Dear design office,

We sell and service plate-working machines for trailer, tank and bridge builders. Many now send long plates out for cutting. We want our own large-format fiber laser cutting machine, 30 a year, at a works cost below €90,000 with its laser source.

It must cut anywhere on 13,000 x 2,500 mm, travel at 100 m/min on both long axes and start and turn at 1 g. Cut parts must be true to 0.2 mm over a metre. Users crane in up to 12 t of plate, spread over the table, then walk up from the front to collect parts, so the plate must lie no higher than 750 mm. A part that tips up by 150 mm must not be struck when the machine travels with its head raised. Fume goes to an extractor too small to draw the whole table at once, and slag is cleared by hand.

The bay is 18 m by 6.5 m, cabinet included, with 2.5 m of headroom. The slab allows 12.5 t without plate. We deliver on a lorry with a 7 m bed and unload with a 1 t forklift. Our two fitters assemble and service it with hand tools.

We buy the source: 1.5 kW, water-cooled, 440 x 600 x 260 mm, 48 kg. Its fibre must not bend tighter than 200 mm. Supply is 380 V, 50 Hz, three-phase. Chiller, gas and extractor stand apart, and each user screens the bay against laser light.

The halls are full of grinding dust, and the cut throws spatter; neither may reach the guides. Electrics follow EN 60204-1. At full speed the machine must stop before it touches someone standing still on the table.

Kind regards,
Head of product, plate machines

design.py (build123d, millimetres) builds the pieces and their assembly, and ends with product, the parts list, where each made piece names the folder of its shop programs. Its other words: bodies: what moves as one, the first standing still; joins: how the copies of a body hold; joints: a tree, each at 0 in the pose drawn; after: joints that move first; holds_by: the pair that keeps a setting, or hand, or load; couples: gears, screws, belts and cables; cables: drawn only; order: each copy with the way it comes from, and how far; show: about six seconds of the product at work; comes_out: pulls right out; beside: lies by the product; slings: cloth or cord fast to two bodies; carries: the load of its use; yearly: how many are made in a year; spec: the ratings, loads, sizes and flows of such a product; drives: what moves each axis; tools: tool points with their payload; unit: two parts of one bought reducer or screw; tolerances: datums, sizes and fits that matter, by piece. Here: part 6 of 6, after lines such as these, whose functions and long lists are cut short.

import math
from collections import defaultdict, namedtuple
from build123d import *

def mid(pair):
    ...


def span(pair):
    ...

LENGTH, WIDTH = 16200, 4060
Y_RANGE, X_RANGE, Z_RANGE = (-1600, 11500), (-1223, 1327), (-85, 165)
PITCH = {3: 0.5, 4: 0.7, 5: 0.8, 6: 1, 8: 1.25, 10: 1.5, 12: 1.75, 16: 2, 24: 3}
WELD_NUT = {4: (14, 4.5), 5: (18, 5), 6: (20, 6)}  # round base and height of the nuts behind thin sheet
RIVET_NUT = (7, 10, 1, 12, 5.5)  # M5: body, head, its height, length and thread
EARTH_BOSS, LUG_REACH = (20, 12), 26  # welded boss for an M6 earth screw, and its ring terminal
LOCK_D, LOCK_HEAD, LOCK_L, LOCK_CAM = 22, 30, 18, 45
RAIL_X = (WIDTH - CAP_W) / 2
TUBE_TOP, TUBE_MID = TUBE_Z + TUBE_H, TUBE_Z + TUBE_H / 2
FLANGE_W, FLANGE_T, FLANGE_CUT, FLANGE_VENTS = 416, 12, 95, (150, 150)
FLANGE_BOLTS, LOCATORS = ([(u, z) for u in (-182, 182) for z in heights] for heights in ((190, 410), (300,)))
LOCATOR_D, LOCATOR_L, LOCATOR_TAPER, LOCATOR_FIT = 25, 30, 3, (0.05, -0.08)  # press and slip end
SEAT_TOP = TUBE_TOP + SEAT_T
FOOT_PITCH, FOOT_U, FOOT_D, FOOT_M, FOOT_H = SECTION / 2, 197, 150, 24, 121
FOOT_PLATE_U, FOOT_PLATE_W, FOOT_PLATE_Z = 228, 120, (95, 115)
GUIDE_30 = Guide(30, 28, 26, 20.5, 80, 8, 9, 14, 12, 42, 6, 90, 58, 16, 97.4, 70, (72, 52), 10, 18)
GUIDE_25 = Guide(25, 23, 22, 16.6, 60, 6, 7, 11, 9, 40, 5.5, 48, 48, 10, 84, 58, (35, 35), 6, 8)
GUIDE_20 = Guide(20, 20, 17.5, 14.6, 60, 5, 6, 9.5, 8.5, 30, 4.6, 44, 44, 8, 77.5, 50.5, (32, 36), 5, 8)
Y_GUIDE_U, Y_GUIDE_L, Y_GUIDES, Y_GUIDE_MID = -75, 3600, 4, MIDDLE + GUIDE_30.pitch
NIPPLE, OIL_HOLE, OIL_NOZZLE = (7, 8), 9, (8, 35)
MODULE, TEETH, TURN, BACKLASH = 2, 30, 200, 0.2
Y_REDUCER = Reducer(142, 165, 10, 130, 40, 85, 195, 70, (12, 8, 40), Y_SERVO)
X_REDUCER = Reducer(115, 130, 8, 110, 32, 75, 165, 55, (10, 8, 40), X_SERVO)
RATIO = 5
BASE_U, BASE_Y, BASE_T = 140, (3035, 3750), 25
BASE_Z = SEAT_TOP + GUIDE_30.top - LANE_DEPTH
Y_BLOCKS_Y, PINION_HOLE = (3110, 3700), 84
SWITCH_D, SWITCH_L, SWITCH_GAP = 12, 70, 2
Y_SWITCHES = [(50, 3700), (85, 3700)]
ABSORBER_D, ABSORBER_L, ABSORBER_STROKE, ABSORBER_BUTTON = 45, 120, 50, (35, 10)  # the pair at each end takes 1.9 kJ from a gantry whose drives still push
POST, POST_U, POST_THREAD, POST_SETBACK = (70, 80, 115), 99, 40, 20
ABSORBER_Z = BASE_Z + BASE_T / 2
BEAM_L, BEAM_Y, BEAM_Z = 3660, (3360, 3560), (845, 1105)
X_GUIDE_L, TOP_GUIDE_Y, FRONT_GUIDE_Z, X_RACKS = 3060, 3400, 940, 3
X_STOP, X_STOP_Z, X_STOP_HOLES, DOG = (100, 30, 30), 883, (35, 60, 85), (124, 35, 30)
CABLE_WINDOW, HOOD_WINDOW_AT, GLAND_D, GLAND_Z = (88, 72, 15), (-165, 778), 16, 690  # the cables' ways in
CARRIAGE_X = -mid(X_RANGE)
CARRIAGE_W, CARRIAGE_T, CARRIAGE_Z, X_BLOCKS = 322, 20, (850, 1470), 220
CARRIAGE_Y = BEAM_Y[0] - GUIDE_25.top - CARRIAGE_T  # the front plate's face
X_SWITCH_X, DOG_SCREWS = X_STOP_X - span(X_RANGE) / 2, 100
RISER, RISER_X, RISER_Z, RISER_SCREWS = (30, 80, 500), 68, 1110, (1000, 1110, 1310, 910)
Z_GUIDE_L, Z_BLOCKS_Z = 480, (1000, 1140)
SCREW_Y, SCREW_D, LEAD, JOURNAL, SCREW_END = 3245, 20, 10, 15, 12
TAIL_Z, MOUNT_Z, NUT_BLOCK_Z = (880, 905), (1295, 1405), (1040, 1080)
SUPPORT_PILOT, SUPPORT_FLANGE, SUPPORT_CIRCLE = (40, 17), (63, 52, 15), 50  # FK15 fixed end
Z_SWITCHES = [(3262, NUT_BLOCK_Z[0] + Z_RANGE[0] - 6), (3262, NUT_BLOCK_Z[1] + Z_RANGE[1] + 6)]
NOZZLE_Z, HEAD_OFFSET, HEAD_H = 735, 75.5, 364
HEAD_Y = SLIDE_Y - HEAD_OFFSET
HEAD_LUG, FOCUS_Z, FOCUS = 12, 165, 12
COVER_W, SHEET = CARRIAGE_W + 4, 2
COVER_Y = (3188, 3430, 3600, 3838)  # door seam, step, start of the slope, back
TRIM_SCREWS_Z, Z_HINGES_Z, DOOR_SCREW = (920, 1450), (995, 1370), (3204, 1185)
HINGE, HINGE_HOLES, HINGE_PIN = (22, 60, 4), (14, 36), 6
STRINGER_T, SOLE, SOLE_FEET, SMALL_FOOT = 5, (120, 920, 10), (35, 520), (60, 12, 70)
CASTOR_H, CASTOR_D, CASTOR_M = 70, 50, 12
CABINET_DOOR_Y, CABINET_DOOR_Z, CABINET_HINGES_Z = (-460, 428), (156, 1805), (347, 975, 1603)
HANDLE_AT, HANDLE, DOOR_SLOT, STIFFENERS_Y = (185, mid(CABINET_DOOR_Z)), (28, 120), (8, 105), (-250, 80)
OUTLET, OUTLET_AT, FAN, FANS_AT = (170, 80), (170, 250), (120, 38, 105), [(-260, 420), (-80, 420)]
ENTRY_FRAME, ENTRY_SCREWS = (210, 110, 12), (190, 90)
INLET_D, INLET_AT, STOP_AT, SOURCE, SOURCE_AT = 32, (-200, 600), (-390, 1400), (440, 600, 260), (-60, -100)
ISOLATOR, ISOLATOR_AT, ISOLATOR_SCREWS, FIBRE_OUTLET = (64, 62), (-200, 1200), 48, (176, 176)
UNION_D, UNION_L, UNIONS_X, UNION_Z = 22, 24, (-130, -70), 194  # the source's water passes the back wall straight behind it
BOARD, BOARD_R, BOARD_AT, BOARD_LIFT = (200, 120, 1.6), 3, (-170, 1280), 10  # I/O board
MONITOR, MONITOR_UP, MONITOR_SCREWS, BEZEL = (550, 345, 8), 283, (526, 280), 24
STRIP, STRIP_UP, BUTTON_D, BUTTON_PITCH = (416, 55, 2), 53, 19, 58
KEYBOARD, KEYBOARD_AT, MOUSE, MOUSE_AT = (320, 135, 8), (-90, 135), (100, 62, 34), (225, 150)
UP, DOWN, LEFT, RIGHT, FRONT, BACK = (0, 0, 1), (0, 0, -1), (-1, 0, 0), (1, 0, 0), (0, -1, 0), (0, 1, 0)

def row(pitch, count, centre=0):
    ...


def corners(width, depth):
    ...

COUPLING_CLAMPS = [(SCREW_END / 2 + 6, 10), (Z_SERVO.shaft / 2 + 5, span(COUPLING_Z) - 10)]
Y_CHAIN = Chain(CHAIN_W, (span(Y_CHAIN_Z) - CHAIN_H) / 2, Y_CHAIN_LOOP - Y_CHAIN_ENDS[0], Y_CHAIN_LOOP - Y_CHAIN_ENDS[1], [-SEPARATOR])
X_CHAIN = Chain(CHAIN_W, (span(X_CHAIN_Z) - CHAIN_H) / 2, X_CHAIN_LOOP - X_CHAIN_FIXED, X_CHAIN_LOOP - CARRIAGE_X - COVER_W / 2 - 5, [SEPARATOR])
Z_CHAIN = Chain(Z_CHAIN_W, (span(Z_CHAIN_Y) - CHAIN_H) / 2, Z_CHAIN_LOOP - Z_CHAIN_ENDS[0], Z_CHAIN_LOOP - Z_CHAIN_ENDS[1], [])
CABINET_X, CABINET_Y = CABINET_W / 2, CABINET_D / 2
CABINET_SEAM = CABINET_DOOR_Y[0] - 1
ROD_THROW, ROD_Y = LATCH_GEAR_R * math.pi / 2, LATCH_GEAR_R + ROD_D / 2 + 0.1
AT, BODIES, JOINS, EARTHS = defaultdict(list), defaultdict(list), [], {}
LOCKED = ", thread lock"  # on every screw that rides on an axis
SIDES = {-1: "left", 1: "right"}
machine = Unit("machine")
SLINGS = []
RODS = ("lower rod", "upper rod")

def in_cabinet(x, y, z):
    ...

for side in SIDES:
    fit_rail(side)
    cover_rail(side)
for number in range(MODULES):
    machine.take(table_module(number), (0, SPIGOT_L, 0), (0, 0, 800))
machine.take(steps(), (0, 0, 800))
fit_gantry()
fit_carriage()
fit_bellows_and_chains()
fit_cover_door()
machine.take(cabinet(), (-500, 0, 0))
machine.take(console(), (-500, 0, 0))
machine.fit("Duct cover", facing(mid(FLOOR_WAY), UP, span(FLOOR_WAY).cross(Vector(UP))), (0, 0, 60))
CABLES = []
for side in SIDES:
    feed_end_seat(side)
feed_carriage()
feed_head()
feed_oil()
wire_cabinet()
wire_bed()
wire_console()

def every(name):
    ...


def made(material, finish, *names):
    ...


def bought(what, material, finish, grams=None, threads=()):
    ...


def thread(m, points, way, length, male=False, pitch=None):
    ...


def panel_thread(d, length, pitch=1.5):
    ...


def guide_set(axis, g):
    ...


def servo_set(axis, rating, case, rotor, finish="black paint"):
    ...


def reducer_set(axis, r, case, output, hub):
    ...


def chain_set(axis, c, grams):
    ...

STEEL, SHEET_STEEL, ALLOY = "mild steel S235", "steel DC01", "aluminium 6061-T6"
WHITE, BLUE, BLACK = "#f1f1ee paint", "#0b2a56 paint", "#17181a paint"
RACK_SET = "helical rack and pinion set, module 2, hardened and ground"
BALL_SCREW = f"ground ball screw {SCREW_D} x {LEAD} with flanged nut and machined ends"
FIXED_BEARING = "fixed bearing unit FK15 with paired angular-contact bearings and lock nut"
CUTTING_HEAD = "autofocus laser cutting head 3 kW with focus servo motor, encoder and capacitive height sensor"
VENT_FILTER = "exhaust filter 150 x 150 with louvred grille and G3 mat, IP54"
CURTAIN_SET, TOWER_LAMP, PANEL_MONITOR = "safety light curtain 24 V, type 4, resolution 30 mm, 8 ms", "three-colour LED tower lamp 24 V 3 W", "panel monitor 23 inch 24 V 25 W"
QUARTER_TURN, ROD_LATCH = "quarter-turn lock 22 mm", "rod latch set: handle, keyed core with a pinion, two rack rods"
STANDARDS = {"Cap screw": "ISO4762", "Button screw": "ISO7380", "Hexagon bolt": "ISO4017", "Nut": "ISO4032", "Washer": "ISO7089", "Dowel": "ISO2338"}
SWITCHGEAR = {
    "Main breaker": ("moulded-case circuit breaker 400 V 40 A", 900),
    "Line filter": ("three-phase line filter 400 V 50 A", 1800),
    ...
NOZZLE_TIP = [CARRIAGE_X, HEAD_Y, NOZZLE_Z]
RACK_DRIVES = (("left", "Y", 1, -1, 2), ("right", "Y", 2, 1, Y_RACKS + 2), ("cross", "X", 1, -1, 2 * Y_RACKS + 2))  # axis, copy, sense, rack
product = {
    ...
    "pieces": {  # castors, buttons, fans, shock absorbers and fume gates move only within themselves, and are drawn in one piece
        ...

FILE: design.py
        **made("aluminium 6063-T6", "aluminium", "Gantry beam"),
        **made(ALLOY, "aluminium", "Carriage plate", "Carriage deck", "X motor plate", "Z riser", "Z motor mount", "Z tail block", "Z nut block", "Z slide"),
        **made(ALLOY, BLUE, "Door trim"),
        **made(STEEL, BLUE, "Table side", "Table cross tube", "Table leg", "Leg plate", "Tray bearer", "Table end bar", "Comb", "Duct half", "Duct spigot", "Duct end", "Zone trough", "Rod guide"),
        **made(STEEL, "#77797b steel", "Slat", "Inner slag tray", "Slag tray", "Duct shield"),
        **made("stainless steel 304", "stainless steel", "Lower step", "Upper step", "Stringer", "Step sole", "Button strip"),
        **made(SHEET_STEEL, WHITE, "Cabinet shell", "Cabinet door frame", "Door rebate", "Cabinet roof", "Hatch", "Pedestal half", "Pedestal front", "Pedestal back", "Pedestal top", "Console tray", "Console face", "Console cheek", "Console stop cheek"),
        **made(STEEL, WHITE, "Cabinet floor", "Panel rail", "Pedestal floor", "Console neck", "Hinge plate", "Door keeper", "Door lug", "Cover kerb", "Chain lug", "Console lug"),
        **made("galvanised steel DX51D", "zinc steel", "Mounting plate", "Splash guard", "Duct cover"),
        **made("acrylic", "#4a4f52 plastic", "Hatch window"),
        **made("FR4", "green plastic", "Input output board"),
        **{name: {"bought": f"{STANDARDS[kind]} {size}"} for name in AT for kind, _, size in [name.removesuffix(LOCKED).rpartition(" ")] if kind in STANDARDS},
        **guide_set("Y", GUIDE_30), **guide_set("X", GUIDE_25), **guide_set("Z", GUIDE_20),
        **servo_set("Y", "2.9 kW 18.6 N m, up to 3000 rpm,", 9500, 4000), **servo_set("X", "1.3 kW 8.3 N m, up to 3000 rpm,", 5000, 2100, WHITE), **servo_set("Z", "750 W 2.4 N m 3000 rpm with holding brake", 2100, 800, WHITE),
        **reducer_set("Y", Y_REDUCER, 11000, 2400, 1600), **reducer_set("X", X_REDUCER, 5200, 1300, 900),
        **chain_set("Y", Y_CHAIN, 24000), **chain_set("X", X_CHAIN, 6200), **chain_set("Z", Z_CHAIN, 4200),
        **{f"Folding bellows {where}": bought("folding bellows of flame-resistant cloth with a stiffener in each pleat and end frames", "fabric", "black fabric", grams) for where, grams in (("front", 10000), ("rear", 9600), ("left", 2200), ("right", 2200))},
        **{name: bought(what, "ABS", "grey plastic", grams) for name, (what, grams) in SWITCHGEAR.items()},
        "Rack": bought(RACK_SET, "steel", "steel"),
        "Levelling foot": bought("levelling foot M24, pad 150", "steel", "blackened steel", threads=thread(FOOT_M, [(0, 0, FOOT_H)], DOWN, FOOT_H - 1.75 * FOOT_M, True)),
        "Small levelling foot": bought("levelling foot M12, pad 60", "steel", "blackened steel", threads=thread(SMALL_FOOT[1], [(0, 0, SMALL_FOOT[2])], DOWN, SMALL_FOOT[2] - 1.75 * SMALL_FOOT[1], True)),
        "Shock absorber": bought("hydraulic safety shock absorber M45 x 1.5, stroke 50, 1360 J", "steel", "blackened steel", 1200, panel_thread(ABSORBER_D, ABSORBER_L)),
        "Absorber nut": bought("lock nut M45 x 1.5", "steel", "blackened steel", threads=thread(ABSORBER_D, [(0, 0, 0)], UP, 4, pitch=1.5)),
        "Large buffer": bought("polyurethane buffer 25 x 40 with M8 stud, 60 J", "rubber", "black rubber", 35, panel_thread(8, 16, PITCH[8])),
        "Oil pump": bought("lubrication pump 24 V 20 W with timer, level switch and 1 l tank", "PA6", "grey plastic", 2200),
        "Oil distributor": bought("oil metering distributor for 4 mm tube, up to five outlets", "brass", "brass", 150),
        "Oil nozzle": bought("oil drip nozzle M8 for 4 mm tube", "brass", "brass", threads=panel_thread(OIL_NOZZLE[0], OIL_NOZZLE[1] - 8, PITCH[8])),
        "Small buffer": bought("rubber buffer 20 x 40 with M6 stud", "rubber", "black rubber", 20, panel_thread(6, 12, PITCH[6])),
        "Proximity switch": bought("inductive limit switch M12 24 V PNP, 4 mm on all metals", "brass", "nickel", 30, thread(SWITCH_D, [(0, 0, 0)], UP, SWITCH_L, True, 1)),
        "Switch nut": bought("lock nut M12 x 1", "brass", "nickel", threads=thread(SWITCH_D, [(0, 0, 0)], UP, 4, pitch=1)),
        **{f"Panel nut M{d}": bought(f"panel nut M{d} x {pitch}", "brass", "nickel", threads=thread(d, [(0, 0, 0)], UP, 4, pitch=pitch)) for d, pitch in ((GLAND_D, 1.5), (BUTTON_D, 1), (LOCK_D, 1.5), (INLET_D, 1.5))},
        **{f"Weld nut M{m}": bought(f"round-base projection weld nut M{m}", "steel", "steel", threads=thread(m, [(0, 0, -1.5)], UP, height + 1.5)) for m, (_, height) in WELD_NUT.items()},
        "Cable gland": bought("cable gland M16 with strain relief", "PA6", "black plastic", 10, panel_thread(GLAND_D, 8)),
        "Mains gland": bought("cable gland M32 with strain relief", "PA6", "black plastic", 35, panel_thread(INLET_D, 8)),
        "Bulkhead union": bought("bulkhead union M22 for 12 mm hose", "brass", "nickel", threads=panel_thread(UNION_D, UNION_L)),
        "Rivet nut": bought("blind rivet nut M5, flat head, sheet 0.5-3", "steel", "zinc steel", threads=thread(5, [(0, 0, -RIVET_NUT[3])], UP, RIVET_NUT[4])),
        "Earth boss": bought("weld-on earth boss M6", "steel", "steel", threads=thread(6, [(0, 0, EARTH_BOSS[1])], DOWN, EARTH_BOSS[1] - 1)),
        "Ring terminal": bought("crimp ring terminal M6", "copper", "tin"),
        **{name: bought("edge protection strip, cut to length", "rubber", "black rubber") for name in ("Edge strip", "Long edge strip")},
        "Grommet": bought("rubber grommet 14 x 10", "rubber", "black rubber"),
        "Hose grommet": bought("silicone grommet 25 x 21", "silicone", "red rubber"),
        "Slot plug": bought("oblong blind grommet 105 x 8", "rubber", "black rubber"),
        "Door seal": bought("self-adhesive EPDM foam strip 10 x 8", "foam", "black foam"),
        "Vent filter": bought(VENT_FILTER, "ABS", "grey plastic", 140),
        "Filter mat": bought(VENT_FILTER, "felt", "white fabric", 5),
        "Window tape": bought("double-sided acrylic foam tape 1 mm", "foam", "grey foam"),
        "Cable entry frame": bought("cable entry frame with strain relief and foam jaws, IP54", "PA6", "black plastic", 150, thread(4, [(x, y, 0) for x, y in corners(*ENTRY_SCREWS)], UP, ENTRY_FRAME[2])),
        "Sensor hub": bought("passive M12 sensor distributor 24 V", "PA6", "grey plastic", 150),
        "Light curtain": bought(CURTAIN_SET, "aluminium", "#c3d47a paint", 520),
        "Light curtain cap": bought(CURTAIN_SET, "PA6", "black plastic", 40),
        "Light curtain window": bought(CURTAIN_SET, "acrylic", "black plastic"),
        "Ball screw": bought(BALL_SCREW, "bearing steel", "steel", threads=thread(JOURNAL, [(0, 0, SUPPORT_FLANGE[2] + SUPPORT_PILOT[1] - 1)], UP, 16, True, 1)),
        "Ball nut": bought(BALL_SCREW, "bearing steel", "steel"),
        "Fixed bearing housing": bought(FIXED_BEARING, "steel", "blackened steel"),
        "Fixed bearing rings": bought(FIXED_BEARING, "bearing steel", "steel"),
        "Bearing lock nut": bought("lock nut M15 x 1", "steel", "blackened steel", threads=thread(JOURNAL, [(0, 0, 0)], UP, 10, pitch=1)),
        "Tail bearing inner ring": {"bought": "BEARING 6002"},
        "Tail bearing outer ring": {"bought": "BEARING 6002"},
        "Coupling": bought("disc coupling 44 x 60, bores 12 and 19, 10 N m", "aluminium", "aluminium", threads=thread(5, [(x, -1, z) for x, z in COUPLING_CLAMPS], FRONT, 15)),
        "Cutting head": bought(CUTTING_HEAD, "aluminium", "aluminium", 3300, thread(24, [(0, 0, HEAD_H)], DOWN, 12, pitch=1)),
        "Focus lens": bought(CUTTING_HEAD, "glass", "clear", 60),
        "Ceramic ring": bought(CUTTING_HEAD, "ceramic", "white plastic", 20),
        "Nozzle": bought(CUTTING_HEAD, "copper", "chrome"),
        "Fibre plug": bought("water-cooled QBH output head of the delivery fibre, with lock ring", "steel", "chrome", 400, panel_thread(24, 12, 1)),
        "Lock barrel": bought(QUARTER_TURN, "zinc", "chrome", threads=panel_thread(LOCK_D, LOCK_L)),
        "Hatch latch": bought("quarter-turn latch 22 mm with handle", "zinc", "black paint", threads=panel_thread(LOCK_D, LOCK_L)),
        "Door handle": bought(ROD_LATCH, "zinc", "chrome", threads=panel_thread(LOCK_D, LOCK_L)),
        "Latch core": bought(ROD_LATCH, "zinc", "chrome"),
        "Latch rod": bought(ROD_LATCH, "steel", "zinc steel"),
        "Lock cam": bought("cam with nut for a quarter-turn lock", "steel", "zinc steel", threads=thread(LOCK_D, [(0, 0, 0)], DOWN, 8, pitch=1.5)),
        "Hinge pin leaf": bought("cabinet hinge 60 x 44", "zinc", "black paint"),
        "Hinge eye leaf": bought("cabinet hinge 60 x 44", "zinc", "black paint"),
        "Fume damper": bought("fume louvre gate with cylinder and 24 V bus valve", "aluminium", "aluminium", 1800),
        "Castor": bought("levelling castor 50 mm with M12 stem, 100 kg", "steel", "#8a8c8e paint", 260, thread(CASTOR_M, [(0, 0, CASTOR_H)], UP, 20, True)),
        "Laser source": bought("water-cooled fiber laser source 1.5 kW, 400 V", "steel", "grey paint", 48000),
        "Cabinet fan": bought("fan 120 mm 24 V 6 W", "PBT-GF30", "black plastic", 250, thread(4, [(x, y, 0) for x, y in corners(FAN[2], FAN[2])], UP, 12)),
        "Main switch": bought("three-pole isolator 400 V 63 A for panel mounting", "PA6", "grey plastic", 250, thread(4, [(x, y, 0) for x, y in corners(ISOLATOR_SCREWS, ISOLATOR_SCREWS)], UP, 10)),
        "Main switch handle": bought("padlockable isolator handle 64 x 64", "PA6", "red plastic", 60),
        "Emergency stop button": bought("emergency stop button 22 mm, two channels", "PA6", "red plastic", 60, panel_thread(LOCK_D, 14)),
        "Tower lamp pole": bought(TOWER_LAMP, "aluminium", "aluminium", 150, panel_thread(LOCK_D, 14)),
        **{f"Tower lamp {colour} lens": bought(TOWER_LAMP, "PC", shade + " plastic", 60) for colour, shade in (("green", "#12b025"), ("yellow", "#f2e018"), ("red", "#e01410"))},
        "Board standoff": bought("hexagon standoff M3 x 10, male and female", "brass", "nickel", threads=panel_thread(3, 6, PITCH[3]) + thread(3, [(0, 0, BOARD_LIFT)], DOWN, 7)),
        "Monitor": bought(PANEL_MONITOR, "ABS", "black plastic", 4200, thread(4, [(x, y, 0) for x, y in corners(*MONITOR_SCREWS)], UP, MONITOR[2] - 1)),
        "Monitor screen": bought(PANEL_MONITOR, "glass", "#7d7f80 plastic"),
        "Push button": bought("push button 19 mm 24 V with ring light", "stainless steel", "#4a68a8 paint", 20, panel_thread(BUTTON_D, 28, 1)),
        "USB socket": bought("panel USB socket 19 mm", "stainless steel", "stainless steel", 20, panel_thread(BUTTON_D, 28, 1)),
        "Keyboard": bought("industrial USB keyboard", "ABS", "black plastic", 500, thread(4, [(x, 0, 0) for x in row(KEYBOARD[0] - 40, 2)], UP, KEYBOARD[2] - 1)),
        "Mouse": bought("USB mouse", "ABS", "black plastic", 90),
        "Control computer": bought("industrial computer 24 V 90 W", "steel", "black paint", 6000),
    },
    "bodies": dict(BODIES),
    "joins": JOINS,  # MAG fillet welds on the frames, stitch welds on sheet, projection welds on its nuts

    "joints": [
        {"name": "Y", "type": "slide", "on": "bed", "moves": "gantry", "at": [RAIL_X + Y_GUIDE_U, mid(Y_BLOCKS_Y), SEAT_TOP], "axis": BACK, "range": Y_RANGE},
        {"name": "X", "type": "slide", "on": "gantry", "moves": "carriage", "at": [CARRIAGE_X, TOP_GUIDE_Y, BEAM_Z[1]], "axis": RIGHT, "range": X_RANGE},
        {"name": "Z", "type": "slide", "on": "carriage", "moves": "slide", "at": [CARRIAGE_X + RISER_X, CARRIAGE_Y - RISER[1], mid(Z_BLOCKS_Z)], "axis": UP, "range": Z_RANGE},
        {"name": "focus", "type": "slide", "on": "slide", "moves": "focus lens", "at": [CARRIAGE_X, HEAD_Y, NOZZLE_Z + FOCUS_Z], "axis": UP, "range": [-FOCUS, FOCUS]},
        {"name": "lift screw", "type": "hinge", "on": "carriage", "moves": "lift screw", "at": [CARRIAGE_X, SCREW_Y, MOUNT_Z[0]], "axis": UP},
        *[{"name": f"{name} {part}", "type": "hinge", "on": "gantry" if axis == "Y" else "carriage", "moves": f"{name} {part}", "at": list(AT[f"{axis} reducer"][k - 1].position), "axis": UP}
          for name, axis, k, _, _ in RACK_DRIVES for part in ("pinion", "rotor")],
        {"name": "door screw", "type": "screw", "on": "carriage", "moves": "door screw", "at": [CARRIAGE_X + COVER_W / 2, *DOOR_SCREW], "axis": RIGHT, "pitch": PITCH[5], "range": [0, 5400], "comes_out": True},
        {"name": "cover door", "type": "hinge", "on": "carriage", "moves": "cover door", "at": [CARRIAGE_X - COVER_W / 2 - HINGE_PIN, COVER_Y[0], Z_HINGES_Z[0]], "axis": DOWN, "range": [0, 143], "after": {"door screw": 5400}, "holds_by": "hand"},  # as far as the bellows
        {"name": "cabinet door", "type": "hinge", "on": "bed", "moves": "cabinet door", "at": in_cabinet(-CABINET_X - HINGE_PIN, CABINET_SEAM, CABINET_HINGES_Z[0]), "axis": UP, "range": [0, 178], "holds_by": "hand"},
        # The latch is drawn open: a quarter turn of the key shoots both rods behind their keepers.
        {"name": "latch", "type": "hinge", "on": "cabinet door", "moves": "latch", "at": in_cabinet(-CABINET_X, *HANDLE_AT), "axis": RIGHT, "range": [0, 90], "holds_by": ["Latch core-1", "Door handle-1"]},
        *[{"name": name, "type": "slide", "on": "cabinet door", "moves": name, "at": list(place.position), "axis": way, "range": [0, ROD_THROW]} for name, place, way in zip(RODS, AT["Latch rod"], (DOWN, UP))],
    ],
    "couples": [
        *[{"follows": f"{name} pinion", "drive": axis, "ratio": sense * 360 / TURN, "between": [f"{axis} pinion-{k}", f"Rack-{rack}"], "unit": True} for name, axis, k, sense, rack in RACK_DRIVES],
        *[{"follows": f"{name} rotor", "drive": f"{name} pinion", "ratio": RATIO, "between": [f"{axis} reducer input-{k}", f"{axis} reducer output-{k}"], "unit": True} for name, axis, k, _, _ in RACK_DRIVES],
        {"follows": "lift screw", "drive": "Z", "ratio": -360 / LEAD, "between": ["Ball screw-1", "Ball nut-1"], "unit": True},
        *[{"follows": name, "drive": "latch", "ratio": ROD_THROW / 90, "between": [rod, "Latch core-1"], "unit": True} for name, rod in zip(RODS, every("Latch rod"))],
    ],
    "drives": [  # from 45, 23 and 7.2 N m at peak; the rack drives give their full torque up to half of their speed
        *[{"joint": "Y", "by": [f"Y servo motor-{k}", f"Y motor rotor-{k}"], "rated": 2800, "peak": 6800, "speed": 1667} for k in (1, 2)],
        {"joint": "X", "by": ["X servo motor-1", "X motor rotor-1"], "rated": 1200, "peak": 3400, "speed": 1667},
        {"joint": "Z", "by": ["Z servo motor-1", "Z motor rotor-1"], "rated": 1350, "peak": 4000, "speed": 500, "brake": True},
        {"joint": "focus", "by": ["Cutting head-1", "Focus lens-1"], "rated": 10, "peak": 25, "speed": 100},
    ],
    "tools": [{"on": "Nozzle-1", "at": NOZZLE_TIP, "payload_kg": 0}],  # it carries nothing but its head
    "slings": SLINGS,  # the chains roll and the bellows fold between their two bodies
    # Supply: 380 V, three phases, 40 A, in 4 x 10 mm2 as far as the branch breakers: gland, main switch, main breaker, line filter. The branch breakers feed
    #   the laser source (16 A), the 24 V supply (4 A) and, behind two contactors in series, the four servo drives (16, 16, 10 and 6 A).
    # Earth: from the terminal row's bar to the cabinet, its door, each rail and the table's modules, each at a screw of its own;
    #   gantry, carriage and head through the earth cores of their cables.
    # Y left, Y right: 3 kW drives, 28 A peak; orange 4 x 4 mm2 to each motor, green to each encoder, in the long chain.
    # X: 1.5 kW drive, 14 A peak; orange 4 x 1.5 mm2 and green, in the long and the cross chain.
    # Z: 1 kW drive, 8.5 A peak, which also switches the brake; orange with a brake pair and green, in the same two chains.
    # 24 V: 14 A from the supply to the fuse row, of which 12.1 are drawn. Fuses: controller and head (3.15 A), safety relay and contactors (2 A),
    #   I/O board with lamp and gas valves (3.15 A) and, by the terminal row, console (6.3 A), gates and oil pump (2 A), fans, switches and curtains (2 A).
    # Eight limit switches, four light curtain bars and two stop buttons: black leads to three hubs, grey trunks to the terminal row.
    #   Limit, flow and pressure switches go on to the I/O board's inputs; the curtains and all four stop buttons to the safety relay.
    # Safety stop: the relay blocks the source and orders a quick stop by the grey lead along the drives, which brake at peak torque;
    #   0.3 s later it takes their torque away (STO) and drops the contactors. Without supply, the rack drives short their motors and stop.
    # Source: green lead from the controller with enable, PWM gate and 0-10 V power; grey lead from the terminal row with interlock and alarm.
    # Head: grey lead (24 V, focus drive, gap sensor) from the controller; yellow fibre, blue gas hose and two water hoses, in all three chains.
    # Gas: oxygen, nitrogen and air come to the valve block on the cabinet's back; the board picks the gas, the controller sets its pressure (0-10 V).
    #   From there to the head, and air along both sides of the duct. The controller opens the gates under the head by their bus.
    # Water: the chiller's two circuits come to the manifold on the cabinet's back. One cools the source; the other, in 8 mm bore, the head
    #   and then the fibre plug (2 l/min at 0.5 bar). The flow switches lie in series.
    # Oil: from the pump to a distributor on each end seat and on the carriage, and on to each block and rack.
    "cables": CABLES,
    "order": machine.steps,
    "show": [
        {"move": {"Y": -900, "X": -850, "Z": 60}, "seconds": 1.2},
        {"move": {"Z": -77, "focus": -8}, "seconds": 0.5},
        {"move": {"X": 750}, "seconds": 1.1},
        {"move": {"Y": 2600}, "seconds": 2.1},
        {"move": {"X": -850}, "seconds": 1.1},
        {"move": {"Z": 120, "focus": 0}, "seconds": 0.5},
        {"move": {"Y": 0, "X": 0, "Z": 0}, "seconds": 1.6},
    ],
    "beside": ["Duct cover-1"],  # it is laid over the lines on the floor
    "carries": [{"on": every("Slat"), "newtons": 118000}],
    "spec": {"size": [LENGTH, None, None], "grams": 10000000, "volts": 380},
    "tolerances": {
        "Joint locator": {"features": [{"at": [(LOCATOR_D + LOCATOR_FIT[0]) / 2, 0, -FLANGE_T / 2], "size": "js7"}]},
        "Rail flange": {"features": [{"at": [u, -FLANGE_T / 2, z - TUBE_MID], "size": "H6"} for u, z in LOCATORS]},
        "together": [["Gantry beam", "Joining plate"]],
    },
}
for name, threads in {
    "Leg plate": thread(FOOT_M, [(0, 0, 0)], UP, span(FOOT_PLATE_Z)),
    "Stop post": thread(ABSORBER_D, [(0, -POST[1] / 2, ABSORBER_Z - TUBE_TOP)], BACK, POST_THREAD, pitch=1.5),
    **{f"{side.title()} seat base": thread(SWITCH_D, [(s * u, y, BASE_Z) for u, y in Y_SWITCHES], UP, BASE_T, pitch=1) for s, side in SIDES.items()},
    "Carriage plate": thread(SWITCH_D, [(s * X_SWITCH_X, CARRIAGE_Y, X_STOP_Z) for s in SIDES], BACK, CARRIAGE_T, pitch=1),
    "Z riser": thread(SWITCH_D, [(RISER[0] / 2, y - CARRIAGE_Y, z) for y, z in Z_SWITCHES], LEFT, RISER[0], pitch=1),
}.items():
    product["pieces"][name]["threads"] = threads
